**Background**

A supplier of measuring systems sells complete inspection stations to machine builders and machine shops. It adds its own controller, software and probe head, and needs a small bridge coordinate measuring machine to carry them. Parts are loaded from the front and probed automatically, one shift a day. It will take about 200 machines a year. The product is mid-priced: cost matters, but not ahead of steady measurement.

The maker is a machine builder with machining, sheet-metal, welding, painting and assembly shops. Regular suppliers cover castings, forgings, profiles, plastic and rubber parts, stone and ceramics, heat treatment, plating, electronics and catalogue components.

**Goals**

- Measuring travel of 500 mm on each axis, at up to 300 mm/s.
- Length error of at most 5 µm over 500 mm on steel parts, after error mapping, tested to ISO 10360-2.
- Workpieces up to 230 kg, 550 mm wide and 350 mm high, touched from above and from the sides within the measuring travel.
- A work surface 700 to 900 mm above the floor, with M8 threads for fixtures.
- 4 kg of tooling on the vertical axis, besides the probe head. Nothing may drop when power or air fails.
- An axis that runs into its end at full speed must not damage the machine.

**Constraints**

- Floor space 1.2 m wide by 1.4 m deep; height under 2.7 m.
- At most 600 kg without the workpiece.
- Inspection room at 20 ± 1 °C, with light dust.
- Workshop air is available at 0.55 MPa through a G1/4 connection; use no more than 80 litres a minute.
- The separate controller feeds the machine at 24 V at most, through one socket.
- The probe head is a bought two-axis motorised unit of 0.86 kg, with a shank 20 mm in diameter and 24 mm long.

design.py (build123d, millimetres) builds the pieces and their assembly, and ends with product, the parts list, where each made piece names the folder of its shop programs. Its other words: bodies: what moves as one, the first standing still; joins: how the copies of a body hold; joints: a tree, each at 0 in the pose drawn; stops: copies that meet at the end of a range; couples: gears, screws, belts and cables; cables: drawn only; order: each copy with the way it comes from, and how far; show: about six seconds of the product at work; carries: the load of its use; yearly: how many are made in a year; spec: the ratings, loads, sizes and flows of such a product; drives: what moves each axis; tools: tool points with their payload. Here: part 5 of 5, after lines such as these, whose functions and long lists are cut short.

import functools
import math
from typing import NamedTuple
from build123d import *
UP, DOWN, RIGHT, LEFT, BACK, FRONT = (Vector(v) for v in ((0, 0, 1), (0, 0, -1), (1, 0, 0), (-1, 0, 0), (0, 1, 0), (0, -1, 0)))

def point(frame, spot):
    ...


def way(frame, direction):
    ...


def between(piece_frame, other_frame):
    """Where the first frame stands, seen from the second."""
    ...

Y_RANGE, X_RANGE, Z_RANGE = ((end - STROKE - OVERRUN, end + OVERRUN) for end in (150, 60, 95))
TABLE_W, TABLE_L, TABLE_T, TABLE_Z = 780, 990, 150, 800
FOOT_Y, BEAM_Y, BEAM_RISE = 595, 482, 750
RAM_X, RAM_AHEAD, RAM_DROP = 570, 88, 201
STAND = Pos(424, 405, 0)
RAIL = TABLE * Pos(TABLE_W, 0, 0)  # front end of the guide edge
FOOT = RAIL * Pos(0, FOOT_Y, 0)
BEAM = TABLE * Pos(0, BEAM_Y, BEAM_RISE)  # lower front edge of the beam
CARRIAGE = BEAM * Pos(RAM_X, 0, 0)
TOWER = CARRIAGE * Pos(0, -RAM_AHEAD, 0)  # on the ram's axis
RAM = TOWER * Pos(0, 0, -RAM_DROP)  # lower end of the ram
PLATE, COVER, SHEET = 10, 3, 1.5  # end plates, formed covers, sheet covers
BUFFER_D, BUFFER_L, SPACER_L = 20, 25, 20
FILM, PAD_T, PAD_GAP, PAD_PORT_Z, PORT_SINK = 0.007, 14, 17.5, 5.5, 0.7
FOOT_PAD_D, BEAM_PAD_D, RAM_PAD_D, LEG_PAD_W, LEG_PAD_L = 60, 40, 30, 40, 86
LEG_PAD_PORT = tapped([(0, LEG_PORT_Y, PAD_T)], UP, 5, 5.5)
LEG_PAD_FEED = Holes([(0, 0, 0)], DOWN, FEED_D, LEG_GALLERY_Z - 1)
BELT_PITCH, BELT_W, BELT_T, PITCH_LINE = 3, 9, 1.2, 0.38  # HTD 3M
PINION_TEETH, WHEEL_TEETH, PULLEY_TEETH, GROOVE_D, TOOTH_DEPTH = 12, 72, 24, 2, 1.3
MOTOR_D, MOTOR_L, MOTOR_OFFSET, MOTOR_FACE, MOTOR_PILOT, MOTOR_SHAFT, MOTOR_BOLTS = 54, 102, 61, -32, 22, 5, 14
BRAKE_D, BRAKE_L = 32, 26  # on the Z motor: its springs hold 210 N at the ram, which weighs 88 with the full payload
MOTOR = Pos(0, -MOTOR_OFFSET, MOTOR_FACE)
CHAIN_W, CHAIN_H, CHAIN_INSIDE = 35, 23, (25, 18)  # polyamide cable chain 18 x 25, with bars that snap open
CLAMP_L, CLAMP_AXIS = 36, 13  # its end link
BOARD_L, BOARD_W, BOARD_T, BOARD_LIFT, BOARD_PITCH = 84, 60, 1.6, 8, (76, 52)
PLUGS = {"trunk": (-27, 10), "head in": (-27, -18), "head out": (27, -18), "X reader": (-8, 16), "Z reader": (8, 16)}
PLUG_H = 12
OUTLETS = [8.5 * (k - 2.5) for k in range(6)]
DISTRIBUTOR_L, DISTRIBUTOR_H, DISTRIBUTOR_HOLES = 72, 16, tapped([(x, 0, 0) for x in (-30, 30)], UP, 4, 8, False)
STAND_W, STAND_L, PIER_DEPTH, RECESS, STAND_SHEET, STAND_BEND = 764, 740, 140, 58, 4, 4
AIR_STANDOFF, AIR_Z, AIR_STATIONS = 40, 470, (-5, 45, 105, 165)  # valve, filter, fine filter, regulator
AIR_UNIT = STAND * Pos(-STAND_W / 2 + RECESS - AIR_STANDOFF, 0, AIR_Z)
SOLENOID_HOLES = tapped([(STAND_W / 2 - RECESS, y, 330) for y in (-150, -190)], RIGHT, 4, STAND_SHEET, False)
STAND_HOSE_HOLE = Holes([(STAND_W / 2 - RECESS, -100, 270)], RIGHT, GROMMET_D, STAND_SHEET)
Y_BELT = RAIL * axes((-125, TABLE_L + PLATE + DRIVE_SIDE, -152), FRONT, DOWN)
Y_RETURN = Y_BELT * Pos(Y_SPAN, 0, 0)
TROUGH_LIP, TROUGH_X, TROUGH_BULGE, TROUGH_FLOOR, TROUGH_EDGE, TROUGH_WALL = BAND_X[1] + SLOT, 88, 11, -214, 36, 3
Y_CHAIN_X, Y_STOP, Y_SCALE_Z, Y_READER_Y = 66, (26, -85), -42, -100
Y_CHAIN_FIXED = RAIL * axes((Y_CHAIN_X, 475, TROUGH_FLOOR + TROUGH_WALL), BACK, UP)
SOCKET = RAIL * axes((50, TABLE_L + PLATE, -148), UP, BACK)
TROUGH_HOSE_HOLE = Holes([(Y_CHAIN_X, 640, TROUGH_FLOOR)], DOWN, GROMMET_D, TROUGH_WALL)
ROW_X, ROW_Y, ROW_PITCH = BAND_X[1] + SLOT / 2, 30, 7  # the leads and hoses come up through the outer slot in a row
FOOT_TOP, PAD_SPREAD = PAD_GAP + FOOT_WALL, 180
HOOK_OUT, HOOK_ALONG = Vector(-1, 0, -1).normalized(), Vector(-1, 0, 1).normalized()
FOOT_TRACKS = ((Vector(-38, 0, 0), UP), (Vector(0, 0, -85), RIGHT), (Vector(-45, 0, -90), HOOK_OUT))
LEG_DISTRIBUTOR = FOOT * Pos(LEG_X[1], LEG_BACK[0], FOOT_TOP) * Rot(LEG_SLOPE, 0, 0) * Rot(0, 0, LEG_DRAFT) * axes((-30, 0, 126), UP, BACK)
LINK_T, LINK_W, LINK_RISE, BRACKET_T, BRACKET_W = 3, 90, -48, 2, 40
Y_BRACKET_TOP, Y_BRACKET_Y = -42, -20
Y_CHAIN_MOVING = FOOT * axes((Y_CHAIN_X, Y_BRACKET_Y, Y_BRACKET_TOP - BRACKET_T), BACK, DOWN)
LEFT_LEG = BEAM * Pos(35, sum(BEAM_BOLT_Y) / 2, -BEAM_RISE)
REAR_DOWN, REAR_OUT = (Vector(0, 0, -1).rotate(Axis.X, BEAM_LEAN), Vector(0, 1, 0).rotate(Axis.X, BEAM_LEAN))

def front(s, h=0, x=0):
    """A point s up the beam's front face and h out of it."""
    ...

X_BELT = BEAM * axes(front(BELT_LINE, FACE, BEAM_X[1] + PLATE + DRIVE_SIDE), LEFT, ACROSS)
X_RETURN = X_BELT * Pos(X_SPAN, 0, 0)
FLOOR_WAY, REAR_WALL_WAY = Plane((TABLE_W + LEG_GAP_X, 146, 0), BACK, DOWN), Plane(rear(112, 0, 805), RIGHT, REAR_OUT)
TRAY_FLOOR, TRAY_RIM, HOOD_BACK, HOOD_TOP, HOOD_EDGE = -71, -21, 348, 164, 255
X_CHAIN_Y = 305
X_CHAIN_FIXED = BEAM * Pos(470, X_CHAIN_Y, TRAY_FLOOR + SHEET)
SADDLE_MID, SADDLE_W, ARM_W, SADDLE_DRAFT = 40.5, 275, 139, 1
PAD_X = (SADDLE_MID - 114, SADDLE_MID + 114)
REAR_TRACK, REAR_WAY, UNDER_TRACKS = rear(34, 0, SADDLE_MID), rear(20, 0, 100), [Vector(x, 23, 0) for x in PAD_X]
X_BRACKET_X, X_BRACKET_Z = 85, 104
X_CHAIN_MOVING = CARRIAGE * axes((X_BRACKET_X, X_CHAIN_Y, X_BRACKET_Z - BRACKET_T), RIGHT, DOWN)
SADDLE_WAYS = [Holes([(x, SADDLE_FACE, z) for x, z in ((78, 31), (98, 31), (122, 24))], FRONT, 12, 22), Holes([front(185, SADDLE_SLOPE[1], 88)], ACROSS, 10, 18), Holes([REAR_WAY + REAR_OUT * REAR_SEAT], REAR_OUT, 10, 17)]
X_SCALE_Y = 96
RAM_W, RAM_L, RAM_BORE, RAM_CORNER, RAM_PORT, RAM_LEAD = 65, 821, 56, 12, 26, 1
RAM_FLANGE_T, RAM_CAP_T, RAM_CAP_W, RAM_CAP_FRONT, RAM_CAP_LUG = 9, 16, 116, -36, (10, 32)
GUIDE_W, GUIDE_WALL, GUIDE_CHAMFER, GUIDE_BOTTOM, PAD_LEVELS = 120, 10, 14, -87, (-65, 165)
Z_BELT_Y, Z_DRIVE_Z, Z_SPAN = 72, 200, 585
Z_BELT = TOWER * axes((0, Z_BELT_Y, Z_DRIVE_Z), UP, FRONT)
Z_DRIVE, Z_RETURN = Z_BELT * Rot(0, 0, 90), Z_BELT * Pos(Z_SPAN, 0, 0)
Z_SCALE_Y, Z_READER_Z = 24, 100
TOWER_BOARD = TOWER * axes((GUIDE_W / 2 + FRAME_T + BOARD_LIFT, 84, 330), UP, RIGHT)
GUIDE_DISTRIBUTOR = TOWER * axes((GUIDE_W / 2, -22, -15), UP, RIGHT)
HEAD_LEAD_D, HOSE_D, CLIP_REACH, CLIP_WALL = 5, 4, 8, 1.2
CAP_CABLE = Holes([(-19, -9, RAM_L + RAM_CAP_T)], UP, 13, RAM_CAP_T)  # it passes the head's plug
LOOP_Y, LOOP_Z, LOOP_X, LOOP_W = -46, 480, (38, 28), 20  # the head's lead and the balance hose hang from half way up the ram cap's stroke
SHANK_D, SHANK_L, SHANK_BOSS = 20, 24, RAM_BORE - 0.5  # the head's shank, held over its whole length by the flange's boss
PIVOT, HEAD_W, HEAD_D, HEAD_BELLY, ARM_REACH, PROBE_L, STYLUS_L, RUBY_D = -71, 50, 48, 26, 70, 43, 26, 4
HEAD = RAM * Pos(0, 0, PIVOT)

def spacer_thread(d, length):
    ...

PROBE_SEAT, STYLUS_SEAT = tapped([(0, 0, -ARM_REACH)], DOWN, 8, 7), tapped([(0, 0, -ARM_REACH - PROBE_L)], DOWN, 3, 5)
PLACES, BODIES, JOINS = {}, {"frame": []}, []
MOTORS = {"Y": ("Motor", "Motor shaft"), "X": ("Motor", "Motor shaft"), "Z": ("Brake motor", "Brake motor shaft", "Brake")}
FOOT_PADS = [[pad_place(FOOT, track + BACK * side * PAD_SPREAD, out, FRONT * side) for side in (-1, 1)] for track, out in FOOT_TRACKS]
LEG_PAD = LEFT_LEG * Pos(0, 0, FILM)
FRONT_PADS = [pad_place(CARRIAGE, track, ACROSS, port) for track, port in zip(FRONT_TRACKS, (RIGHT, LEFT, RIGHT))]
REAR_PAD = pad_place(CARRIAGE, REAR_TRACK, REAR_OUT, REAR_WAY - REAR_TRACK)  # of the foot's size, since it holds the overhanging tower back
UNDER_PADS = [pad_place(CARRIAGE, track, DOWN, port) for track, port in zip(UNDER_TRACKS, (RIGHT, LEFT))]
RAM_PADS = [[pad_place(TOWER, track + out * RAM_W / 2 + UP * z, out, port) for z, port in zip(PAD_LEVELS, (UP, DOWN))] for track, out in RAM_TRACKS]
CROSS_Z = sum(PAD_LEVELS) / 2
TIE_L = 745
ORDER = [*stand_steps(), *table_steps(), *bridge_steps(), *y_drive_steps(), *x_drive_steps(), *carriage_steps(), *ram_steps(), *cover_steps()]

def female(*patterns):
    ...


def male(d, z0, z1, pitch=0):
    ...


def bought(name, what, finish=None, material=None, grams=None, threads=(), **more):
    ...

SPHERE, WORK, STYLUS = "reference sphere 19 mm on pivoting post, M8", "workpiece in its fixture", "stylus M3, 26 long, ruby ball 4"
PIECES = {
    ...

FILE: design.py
    **bought("Probe", "touch-trigger probe 13 mm, M8", "stainless steel", "steel", 22, female(STYLUS_SEAT) + male(8, -ARM_REACH, 5 - ARM_REACH)),
    **bought("Stylus", STYLUS, "stainless steel", "steel", threads=male(3, -ARM_REACH - PROBE_L, 3.5 - ARM_REACH - PROBE_L)), **bought("Ruby ball", STYLUS, "#b0183c plastic"),
    **bought("Sphere base", SPHERE, "blackened steel", "steel", threads=male(8, 0, -16)), **bought("Reference sphere", SPHERE, "stainless steel", "steel"),
    **bought("Fixture plate", WORK, "steel", "steel", prop=True), **bought("Fixture bracket", WORK, "#e0701c paint", "steel", prop=True), **bought("Fixture block", WORK, "stainless steel", "aluminium", prop=True),
    **bought("Fixture lever", WORK, "black plastic", prop=True), **bought("Fixture knob", WORK, "black plastic", prop=True),
    **bought("Spacer", "hexagon spacer M4 x 20, male and female", "zinc steel", "steel", threads=male(4, 0, -6) + female(spacer_thread(4, SPACER_L))),
    **bought("Board spacer", "hexagon spacer M3 x 8, male and female", "brass", "brass", threads=male(3, 0, -6) + female(spacer_thread(3, BOARD_LIFT))),
    **bought("Tie rod", f"ROD M6x{TIE_L}"), **bought("Dowel", "ISO2338 6x24"), **bought("E-clip", "DIN6799 4"),
    **bought("Hook pin", "ISO2338 4x10"), **bought("Clinch nut", "CLINCH M4"), **bought("Cone point screw", "socket set screw with cone point M5 x 16, ISO 4027", "blackened steel", "steel", threads=male(5, 0, -14)),
    **{name: {"bought": f"{standard} {name.split()[-1]}", **({"finish": "blackened steel"} if kind == "Button screw" else {})} for name in PLACES
       for kind, standard in (("Screw", "ISO4762"), ("Button screw", "ISO7380"), ("Set screw", "ISO4026"), ("Washer", "ISO7089"), ("Nut", "ISO4032"), ("Lock nut", "ISO4035")) if name.startswith(kind + " M")},
}

# Each slide: its name, what it runs on, what it moves, its direction, range and belt, in the order of the drives' copies.
SLIDES = (("Y", "frame", "bridge", BACK, Y_RANGE, Y_BELT, Y_RETURN, FOOT), ("X", "bridge", "carriage", RIGHT, X_RANGE, X_BELT, X_RETURN, CARRIAGE * Pos(SADDLE_MID, 110, 70)), ("Z", "carriage", "ram", UP, Z_RANGE, Z_BELT, Z_RETURN, TOWER))
MOTOR_TORQUE, EFFICIENCY, SPEED = 0.18, 0.95, 300
FEED = PULLEY_TEETH * BELT_PITCH  # mm a turn of the drive pulley
THRUST = round(MOTOR_TORQUE * 1000 * WHEEL_TEETH / PINION_TEETH * EFFICIENCY * 2 * math.pi / FEED)
PROBE_ASIDE = {"head tilt": 90}  # hanging down, the stylus reaches the table 73 before the ram's stop, and its contact halts the drives
JOINTS, COUPLES, DRIVES = [], [], []
for k, (axis, on, moves, direction, limits, belt, far, middle) in enumerate(SLIDES, 1):
    drive = Z_DRIVE if axis == "Z" else belt
    JOINTS += [{"name": axis, "type": "slide", "on": on, "moves": moves, "at": tuple(middle.position), "axis": tuple(direction), "range": limits, **({"after": PROBE_ASIDE} if axis == "Z" else {})},
               *({"name": f"{axis} {part}", "type": "hinge", "on": on, "moves": f"{axis} {part}", "at": tuple(frame.position), "axis": tuple(way(frame, UP))} for part, frame in (("spindle", drive), ("rotor", drive * MOTOR), ("idler", far)))]
    COUPLES += [{"follows": f"{axis} spindle", "drive": axis, "ratio": round(way(belt, RIGHT).dot(direction)) * 360 / FEED, "between": [f"Drive wheel-{k}", f"Belt jaw-{k}"], "belt": f"{axis} belt-1"},
                {"follows": f"{axis} rotor", "drive": f"{axis} spindle", "between": [f"Motor pinion-{k}", f"Drive wheel-{k}"], "belt": f"Reduction belt-{k}"},
                {"follows": f"{axis} idler", "drive": f"{axis} spindle", "between": [f"Return pulley-{k}", f"Drive wheel-{k}"], "belt": f"{axis} belt-1"}]
    DRIVES += [{"joint": axis, "by": [f"{piece}-{1 if axis == 'Z' else k}" for piece in MOTORS[axis][:2]], "rated": THRUST, "peak": 2 * THRUST, "speed": SPEED, "brake": axis == "Z"}]
JOINTS += [{"name": "head swivel", "type": "hinge", "on": "ram", "moves": "head", "at": tuple(HEAD.position), "axis": tuple(UP), "range": [-180, 180]},
           {"name": "head tilt", "type": "hinge", "on": "head", "moves": "probe", "at": tuple(HEAD.position), "axis": tuple(LEFT), "range": [-90, 115]}]
DRIVES += [{"joint": joint, "by": by, "rated": 0.6, "peak": 0.6, "speed": 45, "brake": True} for joint, by in (("head swivel", ["Head mount-1", "Head body-1"]), ("head tilt", ["Head body-1", "Head arm-1"]))]


# ---------------------------------------------------------------- cables and hoses
def run(body, frame, *corners, radius=0):
    """A stretch that is tied to one body. Between two stretches a cable hangs free."""
    return body, [point(frame, corner) for corner in corners], radius


def cable(d, finish, *runs):
    """Each corner is rounded to three diameters at least."""
    through = []
    for body, corners, radius in runs:
        ways = [(b - a).normalized() for a, b in zip(corners, corners[1:])]
        spots = [(corners[0], ways[0])]
        for corner, before, after in zip(corners[1:], ways, ways[1:]):
            reach = max(radius, 3.05 * d) * math.tan(math.radians(before.get_angle(after)) / 2)
            spots += [(corner - before * reach, before), (corner + after * reach, after)]
        spots.append((corners[-1], ways[-1]))
        through += [[body, tuple(p), tuple(v)] for k, (p, v) in enumerate(spots) if not k or (p - spots[k - 1][0]).length > 0.5]
    return {"d": d, "finish": finish, "through": through}


def lead(d, *runs):
    return cable(d, "black rubber", *runs)


def hose(d, *runs):
    return cable(d, "#d8dade plastic", *runs)


def tower_plug(name):
    return point(between(TOWER_BOARD, TOWER), (*PLUGS[name], BOARD_T + PLUG_H))


def outlet(k, block, frame, reach):
    """Out of a distributor's push-in fitting, and so far straight on."""
    return [point(between(block, frame), (OUTLETS[k], 0, DISTRIBUTOR_H + z)) for z in (0, reach)]


def barb(pad, d, frame):
    return point(between(pad, frame), (d / 2 - PORT_SINK + 9, 0, PAD_PORT_Z))


def chain(fixed, moving, bodies, straight, aside=0, out=0, through=CLAMP_L):
    """The way through a cable chain: so far aside of its middle, and so far toward the outside of its loop."""
    mouth, z = CLAMP_L / 2, CLAMP_AXIS - out
    r = point(between(moving, fixed), (0, 0, z)).Z / 2 - z / 2
    apex = -mouth - straight - r - out
    return (run(bodies[0], fixed, (through - mouth, aside, z), (apex, aside, z), (apex, aside, z + r), radius=r),
            run(bodies[1], moving, (-mouth, -aside, z), (1 - mouth + through, -aside, z)))


def y_chain(*place, **more):
    return chain(Y_CHAIN_FIXED, Y_CHAIN_MOVING, ("frame", "bridge"), 100, *place, **more)


def x_chain(*place, **more):
    return chain(X_CHAIN_FIXED, X_CHAIN_MOVING, ("bridge", "carriage"), 48, *place, **more)


def from_the_socket(aside, out):
    """Along the side cover, and down to its lane in the Y chain."""
    x, z = Y_CHAIN_X - aside, Y_RUN - out
    return run("frame", RAIL, *(SOCKET_AT + Vector(-aside, y - SOCKET_AT.Y, -out) for y in (PINS_Y, 625)), (x, 550, z), (x, 500, z))


def through_the_slot(aside, out, k, *after):
    """From the Y chain, up through the foot's notch to its place in the row."""
    x, y, z = Y_CHAIN_X - aside, ROW_Y + k * ROW_PITCH, Y_BRACKET_TOP - BRACKET_T - CLAMP_AXIS + out
    return run("bridge", FOOT, (x, 0, z), (x, y - 20, z), (ROW_X, y, -39), *after)


def up_the_leg(x, y):
    """The last straight behind the leg's side panel, up to the slot in the beam's floor."""
    return [point(between(BEAM, FOOT), riser(x, y, z)) for z in (-130, -12)]


def riser(x, y, z):
    return FLOOR_WAY.origin + Vector(x, y, z)


def to_the_beam(lane, k, x, y):
    """A lead's way from the socket to the beam's floor."""
    return from_the_socket(*lane), *y_chain(*lane), through_the_slot(*lane, k, (ROW_X, ROW_Y + k * ROW_PITCH, 120), *up_the_leg(x, y))


def out_of_the_beam(x, y, aside, up, *after):
    """On from the beam's floor, and level through its rear wall."""
    way_out = REAR_WALL_WAY.origin + Vector(aside, 0, up)
    return run("bridge", BEAM, riser(x, y, -8), riser(x, y, way_out.Z - 22), way_out + FRONT * 28, (way_out.X, after[0][1], way_out.Z), *after)


def to_the_x_chain(x, y, aside, up, lane):
    y_run, z = X_CHAIN_Y + lane[0], X_RUN - lane[1]
    return out_of_the_beam(x, y, aside, up, (REAR_WALL_WAY.origin.X + aside, y_run, z), (500, y_run, z)), *x_chain(*lane)


def over_the_carriage(lane, turn, back, x, level, *after):
    """From the X chain, under the motor cover, into the tower; the lower layer comes back over the upper."""
    y, z = X_CHAIN_Y + RAM_AHEAD + lane[0], X_BRACKET_Z - BRACKET_T - CLAMP_AXIS + lane[1]
    high = 134 - 3 * lane[1]
    return run("carriage", TOWER, (X_BRACKET_X + CLAMP_L / 2 + 2, y, z), (turn, y, z), (turn, back, high), (x, back, high), (x, back - 20, level), *after)


def through_the_stand(aside, up):
    x, y, z = STAND_HOSE_HOLE.spots[0]
    port = point(between(RAIL, STAND), TROUGH_HOSE_HOLE.spots[0]) + RIGHT * aside
    return [(up - x - 32, -y, z + up), (50 - x, -y, z + up), (x - 50, y, z + up), (port.X, y, z + up), (port.X, port.Y, z + up), port + UP * 24]


def to_the_saddle(k, hole, *inside):
    x, _, z = hole
    return hose(4, run("carriage", TOWER, *outlet(k, GUIDE_DISTRIBUTOR, TOWER, 24), (x, 30, z), *(Vector(p) + BACK * RAM_AHEAD for p in inside)))


def to_the_roof(k, x, z, *inside):
    start = outlet(k, GUIDE_DISTRIBUTOR, TOWER, 50 - 8 * k)
    return hose(4, run("carriage", TOWER, *start, (92, 32 - 6 * k, 120), (92, 32 - 6 * k, z), (x, 110, z), *(Vector(p) + BACK * RAM_AHEAD for p in inside)))


LEAD_D, STUB, RING = 6, 11, RAM_W / 2 + PAD_PORT_Z + 1
Y_RUN, X_RUN = TROUGH_FLOOR + TROUGH_WALL + CLAMP_AXIS, TRAY_FLOOR + SHEET + CLAMP_AXIS
LANE, LAYER = 7.5, 3.5  # the lines lie in two layers in a chain: so far aside of its middle, and so far toward the outside of its loop
Y_LANES = dict(zip(("head", "trunk", "Z motor", "Y reader", "X motor", "air"), ((aside, out) for out in (LAYER, -LAYER) for aside in (LANE, 0, -LANE))))
X_LANES = {"Z motor": (-LANE, LAYER), "trunk": (0, LAYER), "air": (LANE, LAYER), "head": (-LANE / 2, -LAYER), "balance": (LANE / 2, -LAYER)}
SOCKET_AT, SOCKET_Y, PINS_Y = between(SOCKET, RAIL).position, TABLE_L + PLATE + 20, TABLE_L + PLATE + 30
LEG_INLET, LEG_OUTLET = ([point(between(LEG_DISTRIBUTOR, FOOT), (side * (DISTRIBUTOR_L / 2 + x), 0, DISTRIBUTOR_H / 2)) for x in (0, 46)] for side in (-1, 1))
Z_MOTOR_Z, BRAKE_Y = Z_DRIVE_Z + MOTOR_OFFSET, Z_BELT_Y - MOTOR_FACE + MOTOR_L + BRAKE_L / 2
SOLENOID = Vector(-STAND_W / 2 + RECESS - 15, 170, SOLENOID_HOLES.spots[0][2])
AIR_OUT = point(between(AIR_UNIT, STAND), (0, AIR_STATIONS[-1] + 30, 0))
HOOK_STUB = FOOT_TRACKS[2][0] + HOOK_OUT * (PAD_PORT_Z + 1) - HOOK_ALONG * STUB
CAP_TOP, (CAP_X, CAP_Y, _) = RAM_L + RAM_CAP_T, CAP_CABLE.spots[0]
LEAD_Y, HOSE_Y, CAP_LEAD_Y = (face - CLIP_WALL - d / 2 for face, d in ((LOOP_Y, HEAD_LEAD_D), (LOOP_Y, HOSE_D), (RAM_CAP_FRONT, HEAD_LEAD_D)))

# The controller stands apart with the mains, the fuses and the earth, and feeds the machine through the harness socket, at 24 V at most.
# Every lead is screened and ends in a keyed plug; no motor current shares a lead, a plug or the board with a signal.
#   24 V, 3.7 A (7.4 A peak), from each of three PWM drivers: the Y, X and Z motors, each by its own lead (2 x 0.75 mm2).
#   24 V, 0.25 A, from the brake output: the Z brake, by a second pair in the Z motor's lead. It is released only while the Z driver holds the ram.
#   5 V, 0.12 A: the Y reader, by its own lead; 4.85 V arrive. Its counts and reference mark go back to the counter card as RS-422 pairs, and its limit as one wire.
#   12 V, 0.12 A: the junction board, by the trunk (8 pairs of 0.14 mm2). Its regulator gives the X and Z readers 5 V, and their six pairs and two limits go back in the trunk.
#   12 V, 0.5 A: the head, by its own lead (3 pairs of 0.25 mm2), with a pair for its data and one for the probe's contact.
#   24 V, 0.13 A: the solenoid valve, by its own lead.
#   Stop circuit, 24 V: the hand terminal's button and the two pressure switches (valve lead, X motor's lead) hold the drivers' contactor in series;
#   dropped, it shorts the motors and lets the Z brake close. Without air the pads of bridge and carriage settle and hold.
# Air: 0.55 MPa in, 0.45 at the pads, 60 litres a minute. The ties that hold the fixed runs every 150 mm aren't drawn
CABLES = [
    # trunk
    lead(LEAD_D, *to_the_beam(Y_LANES["trunk"], 1, 4.5, -6), *to_the_x_chain(4.5, -6, -8, 6, X_LANES["trunk"]),
         over_the_carriage(X_LANES["trunk"], 131, 333, 74.5, 202, (74.5, 74, 202), (tower_plug("trunk").X, 74, 270), tower_plug("trunk"))),
    cable(CHAIN_H, "black plastic", *y_chain(through=0)),
    cable(CHAIN_H, "black plastic", *x_chain(through=0)),
    # Y, X and Z motors, and the Z brake
    lead(LEAD_D, run("frame", RAIL, (-37, 1036, -32), (-5, 1036, -32), (-5, SOCKET_Y, -130), (28.5, SOCKET_Y, -130))),

    lead(LEAD_D, *to_the_beam(Y_LANES["X motor"], 3, 4.5, 13), run("bridge", BEAM, riser(4.5, 13, -8), riser(4.5, 13, 48), (857, 163, 48))),
    lead(LEAD_D, *to_the_beam(Y_LANES["Z motor"], 2, 4.5, 3), *to_the_x_chain(4.5, 3, 0, 6, X_LANES["Z motor"]),
         over_the_carriage(X_LANES["Z motor"], 124, 340, 58, 202, (56, 190, 202), (56, 190, Z_MOTOR_Z), (MOTOR_D / 2, 190, Z_MOTOR_Z))),
    lead(3, run("carriage", TOWER, (MOTOR_D / 2, 196, Z_MOTOR_Z), (40, 196, Z_MOTOR_Z), (40, BRAKE_Y, Z_MOTOR_Z), (BRAKE_D / 2, BRAKE_Y, Z_MOTOR_Z))),
    # Y, X and Z readers
    lead(4, from_the_socket(*Y_LANES["Y reader"]), *y_chain(*Y_LANES["Y reader"]),
         run("bridge", FOOT, (Y_CHAIN_X - LANE, 0, -60.5), (Y_CHAIN_X - LANE, 14, -60.5), (40, 14, Y_SCALE_Z - 3), (9, 14, Y_SCALE_Z), (9, Y_READER_Y + 20, Y_SCALE_Z))),
    lead(4, run("carriage", TOWER, tower_plug("X reader"), (99, 40, 310), (99, 36, 80), (124.5, 36, 24), (124.5, 83.5, 24), (124.5, 83.5, -9), (124.5, 140, -9), (90, X_SCALE_Y + RAM_AHEAD, -19), (20, X_SCALE_Y + RAM_AHEAD, -19))),
    lead(4, run("carriage", TOWER, tower_plug("Z reader"), (82, Z_SCALE_Y, 334), (78, Z_SCALE_Y, 64), (41, Z_SCALE_Y, 64), (41, Z_SCALE_Y, Z_READER_Z - 20))),
    # head and probe, in two lengths that meet on the board
    lead(HEAD_LEAD_D, *to_the_beam(Y_LANES["head"], 0, 4.5, -14), *to_the_x_chain(4.5, -14, -16, 6, X_LANES["head"]),
         over_the_carriage(X_LANES["head"], 145, 333, 81, 202, (81, 102, 202), (tower_plug("head in").X, 102, 270), tower_plug("head in"))),
    lead(HEAD_LEAD_D, run("carriage", TOWER, tower_plug("head out"), (82, 30, 385), (75, -42, LOOP_Z + 40), (LOOP_X[0], LEAD_Y, LOOP_Z + 40), (LOOP_X[0], LEAD_Y, 394), (10, LEAD_Y, 394)),
         run("ram", RAM, (CAP_X, CAP_LEAD_Y, RAM_L - 10), (CAP_X, CAP_LEAD_Y, CAP_TOP + 19), (CAP_X, CAP_Y, CAP_TOP + 19), (CAP_X, CAP_Y, 200), (0, 0, 80), (0, 0, SHANK_L - RAM_FLANGE_T - 6))),
    # solenoid valve with its pressure switch, and the balance regulator's pressure switch
    lead(5, run("frame", STAND, SOLENOID + Vector(0, -14, -25), (-STAND_W / 2 + RECESS - 36, 100, 305), *through_the_stand(-3.2, -3)),
         run("frame", RAIL, (Y_CHAIN_X - 3.2, 640, -188), (Y_CHAIN_X - 3.2, 640, -165), (57, 950, -165), (57, PINS_Y, -165))),
    lead(3, run("bridge", BEAM, (857, 170, 43), (852, 190, 43), (852, 240, 20), (880, 290, 20), (880, 290, 46))),
    # air: supply, service unit, valve, leg, carriage
    hose(8, run("frame", AIR_UNIT, (0, AIR_STATIONS[0] - 30, 0), (0, -62, 0), (4, -62, -250), (-30, -20, -330), (-30, 60, 4 - AIR_Z), (-30, 560, 4 - AIR_Z))),
    hose(6, run("frame", STAND, AIR_OUT, AIR_OUT + BACK * 24, (SOLENOID.X, AIR_OUT.Y + 24, SOLENOID.Z), SOLENOID + BACK * 14)),
    hose(6, run("frame", STAND, SOLENOID + FRONT * 14, (-STAND_W / 2 + RECESS - 29, 100, SOLENOID.Z), *through_the_stand(3, 2.8)),
         run("frame", RAIL, (Y_CHAIN_X + 3, 640, -188), (Y_CHAIN_X + 3, 640, -150), (Y_CHAIN_X + LANE, 590, -150), (Y_CHAIN_X + LANE, 530, Y_RUN + LAYER), (Y_CHAIN_X + LANE, 500, Y_RUN + LAYER)), *y_chain(*Y_LANES["air"]),
         through_the_slot(*Y_LANES["air"], 4, (ROW_X, ROW_Y + 4 * ROW_PITCH, LEG_INLET[1].Z), (ROW_X - 4, LEG_INLET[1].Y, LEG_INLET[1].Z), *LEG_INLET[::-1])),
    hose(6, run("bridge", FOOT, *LEG_OUTLET, (42, LEG_OUTLET[1].Y, LEG_OUTLET[1].Z + 30), (41, 40, 430), *up_the_leg(-4.5, -4)), *to_the_x_chain(-4.5, -4, 8, -6, X_LANES["air"]),
         over_the_carriage(X_LANES["air"], 138, 326, 67.5, 202, (68, -14, 202), (68, -14, 70), (68, -22, 36), (68, -22, 21))),
    # air for the balance
    hose(4, run("bridge", FOOT, *outlet(5, LEG_DISTRIBUTOR, FOOT, 20), (49, 164, 200), (48, 66, 440), *up_the_leg(-4.5, 12)), out_of_the_beam(-4.5, 12, 16, -6, (821, 318, -31), (864, 318, -31), (857, 297, 10), (857, 297, 34))),
    hose(4, run("bridge", BEAM, (857, 283, 34), (857, 283, 0), (870, 324, -40), (770, 324, -40), (720, X_CHAIN_Y + LANE / 2, X_RUN + LAYER), (500, X_CHAIN_Y + LANE / 2, X_RUN + LAYER)), *x_chain(*X_LANES["balance"]),
         over_the_carriage(X_LANES["balance"], 152, 326, 87, 209, (68, 200, 209), (68, 6, 209), (69, 6, 400), (69, -44, LOOP_Z + 70), (LOOP_X[1], HOSE_Y, LOOP_Z + 70), (LOOP_X[1], HOSE_Y, 400), (14, HOSE_Y, 400)),
         run("ram", RAM, (0, -58, RAM_L - 30), (0, -58, RAM_L + 9.5), (0, RAM_CAP_FRONT - 9, RAM_L + 9.5))),
    # the bridge's seven pads
    hose(4, run("bridge", FOOT, *outlet(4, LEG_DISTRIBUTOR, FOOT, 20), (41, 164, 175), (41, 25, 300), *up_the_leg(-4.5, -14)), run("bridge", BEAM, riser(-4.5, -14, -8), riser(-4.5, -14, 18), (35, 145.5, 18), (35, 145.5, -8)),
         run("bridge", LEFT_LEG, (0, 0, BEAM_RISE - 20), (0, 0, 600), (0, 18, 300), (0, 18, PAD_T + 9))),
    hose(4, run("bridge", FOOT, *outlet(0, LEG_DISTRIBUTOR, FOOT, 22), (ROW_X, 168, 136), (ROW_X, 168, 58), *((x, ROW_Y + 6 * ROW_PITCH, z) for x, z in ((ROW_X, 58), (ROW_X, 6.5), (-13, 6.5))), (-13, 0, 6.5), (FOOT_TRACKS[0][0].X + STUB, 0, 6.5))),
    hose(4, run("bridge", FOOT, *outlet(1, LEG_DISTRIBUTOR, FOOT, 17), (ROW_X, 162, 150), (ROW_X, 160, 65), *((x, ROW_Y + 5 * ROW_PITCH, z) for x, z in ((ROW_X, 65), (ROW_X, -56), (6.5, -56))), (6.5, 0, -56), (6.5, 0, FOOT_TRACKS[1][0].Z + STUB))),
    hose(4, run("bridge", FOOT, (6.5, 0, FOOT_TRACKS[1][0].Z - STUB), (6.5, 0, -131), HOOK_STUB + HOOK_ALONG * (-131 - HOOK_STUB.Z) / HOOK_ALONG.Z, HOOK_STUB)),
    *(hose(4, run("bridge", pad, (FOOT_PAD_D / 2 + 4, 0, PAD_PORT_Z), (PAD_SPREAD - STUB + 4, 0, PAD_PORT_Z + 1))) for pads in FOOT_PADS for pad in pads),
    # the carriage's six pads
    *(to_the_saddle(k, hole, front(23, PAD_PORT_Z, hole[0]), barb(pad, BEAM_PAD_D, CARRIAGE)) for k, hole, pad in zip((2, 1), SADDLE_WAYS[0].spots, FRONT_PADS)),
    to_the_saddle(0, (119, 0, 24), (119, -4.5, 24), (119, -4.5, -7), (SADDLE_MID, -4.5, -7), (SADDLE_MID, UNDER_TRACKS[0].Y - STUB, -7)),
    *(hose(4, run("carriage", pad, (BEAM_PAD_D / 2 + 4, 0, PAD_PORT_Z), (SADDLE_MID - PAD_X[0] - STUB + 4, 0, PAD_PORT_Z + 1))) for pad in UNDER_PADS),
    to_the_roof(3, 74, 189, front(185, 69, 88), front(185, PAD_PORT_Z, 88), barb(FRONT_PADS[2], BEAM_PAD_D, CARRIAGE)),
    to_the_roof(4, 82, 195, (90, 222, 192), REAR_WAY + REAR_OUT * 54, REAR_WAY + REAR_OUT * PAD_PORT_Z, barb(REAR_PAD, FOOT_PAD_D, CARRIAGE)),
    # the ram's ten pads, from a line round it
    hose(4, run("carriage", TOWER, *outlet(5, GUIDE_DISTRIBUTOR, TOWER, 20), (96, -28, CROSS_Z), (RING, -28, CROSS_Z), (RING, -STUB, CROSS_Z))),
    *(hose(4, run("carriage", TOWER * Pos(0, 0, CROSS_Z), *corners)) for corners in (
        ((RING, STUB), (RING, RING), (STUB, RING)), ((-STUB, RING), (-RING, RING), (-RING, STUB)), ((-RING, -STUB), (-RING - 1, -RING), (-27.5, -RING)), ((-8, -RING), (8, -RING)))),
    *(hose(4, run("carriage", pad, (RAM_PAD_D / 2 + 4, 0, PAD_PORT_Z), (PAD_LEVELS[1] - CROSS_Z - STUB + 4, 0, PAD_PORT_Z + 1))) for pads in RAM_PADS for pad in pads),
]

product = {
    "name": "05.05.05 bridge coordinate measuring machine",
    "yearly": 200,
    "pieces": PIECES,
    "bodies": BODIES,
    "joins": JOINS,
    "joints": JOINTS,
    "couples": COUPLES,
    "drives": DRIVES,
    "stops": [{"joint": joint, "at": at, "between": pair} for joint, at, pair in (
        ("Y", Y_RANGE[1], ["Foot-1", "Y damper rod-1"]), ("Y", Y_RANGE[0], ["Foot-1", "Y damper rod-2"]), ("X", X_RANGE[1], ["Carriage-1", "X damper rod-1"]), ("X", X_RANGE[0], ["Carriage-1", "X damper rod-2"]),
        ("Z", Z_RANGE[0], ["Buffer-1", "Ram guide-1"]), ("Z", Z_RANGE[1], ["Ram cap-1", "Buffer-3"]))],
    "tools": [{"on": "Ram flange-1", "at": tuple(point(RAM, (0, 0, -RAM_FLANGE_T))), "payload_kg": 4}],
    "cables": CABLES,
    "order": ORDER,
    "show": [
        {"move": {"X": -206, "Y": -98, "Z": -150}, "seconds": 1.2},
        {"move": {"Z": -191}, "seconds": 0.4},
        {"move": {"Z": -120}, "seconds": 0.4},
        {"move": {"X": -430, "Y": -330, "Z": -60, "head swivel": 90, "head tilt": 90}, "seconds": 1.4},
        {"move": {"X": -372, "Y": -98, "Z": -365}, "seconds": 1.2},
        {"move": {"X": -360}, "seconds": 0.3},
        {"move": {"X": -380, "Z": -60}, "seconds": 0.8},
        {"move": {"X": 0, "Y": 0, "Z": 0, "head swivel": 0, "head tilt": 0}, "seconds": 1.3},
    ],
    "carries": [{"on": ["Granite table-1"], "newtons": 2300}],
    "spec": {
        "grams": 520000,
        "size": [1000, None, 2386], "volts": 24, "mates": [["Table insert-1", "M8"], ["Ram flange-1", "M4"]],
        "flows": [{"of": "air", "bar": 4.5, "in": tuple(point(LEG_PAD, Vector(LEG_PAD_PORT.spots[0]) + DOWN * 5)), "out": tuple(point(LEG_PAD, Vector(LEG_PAD_FEED.spots[0]) + UP)), "bore": 0.4}],
    },
}
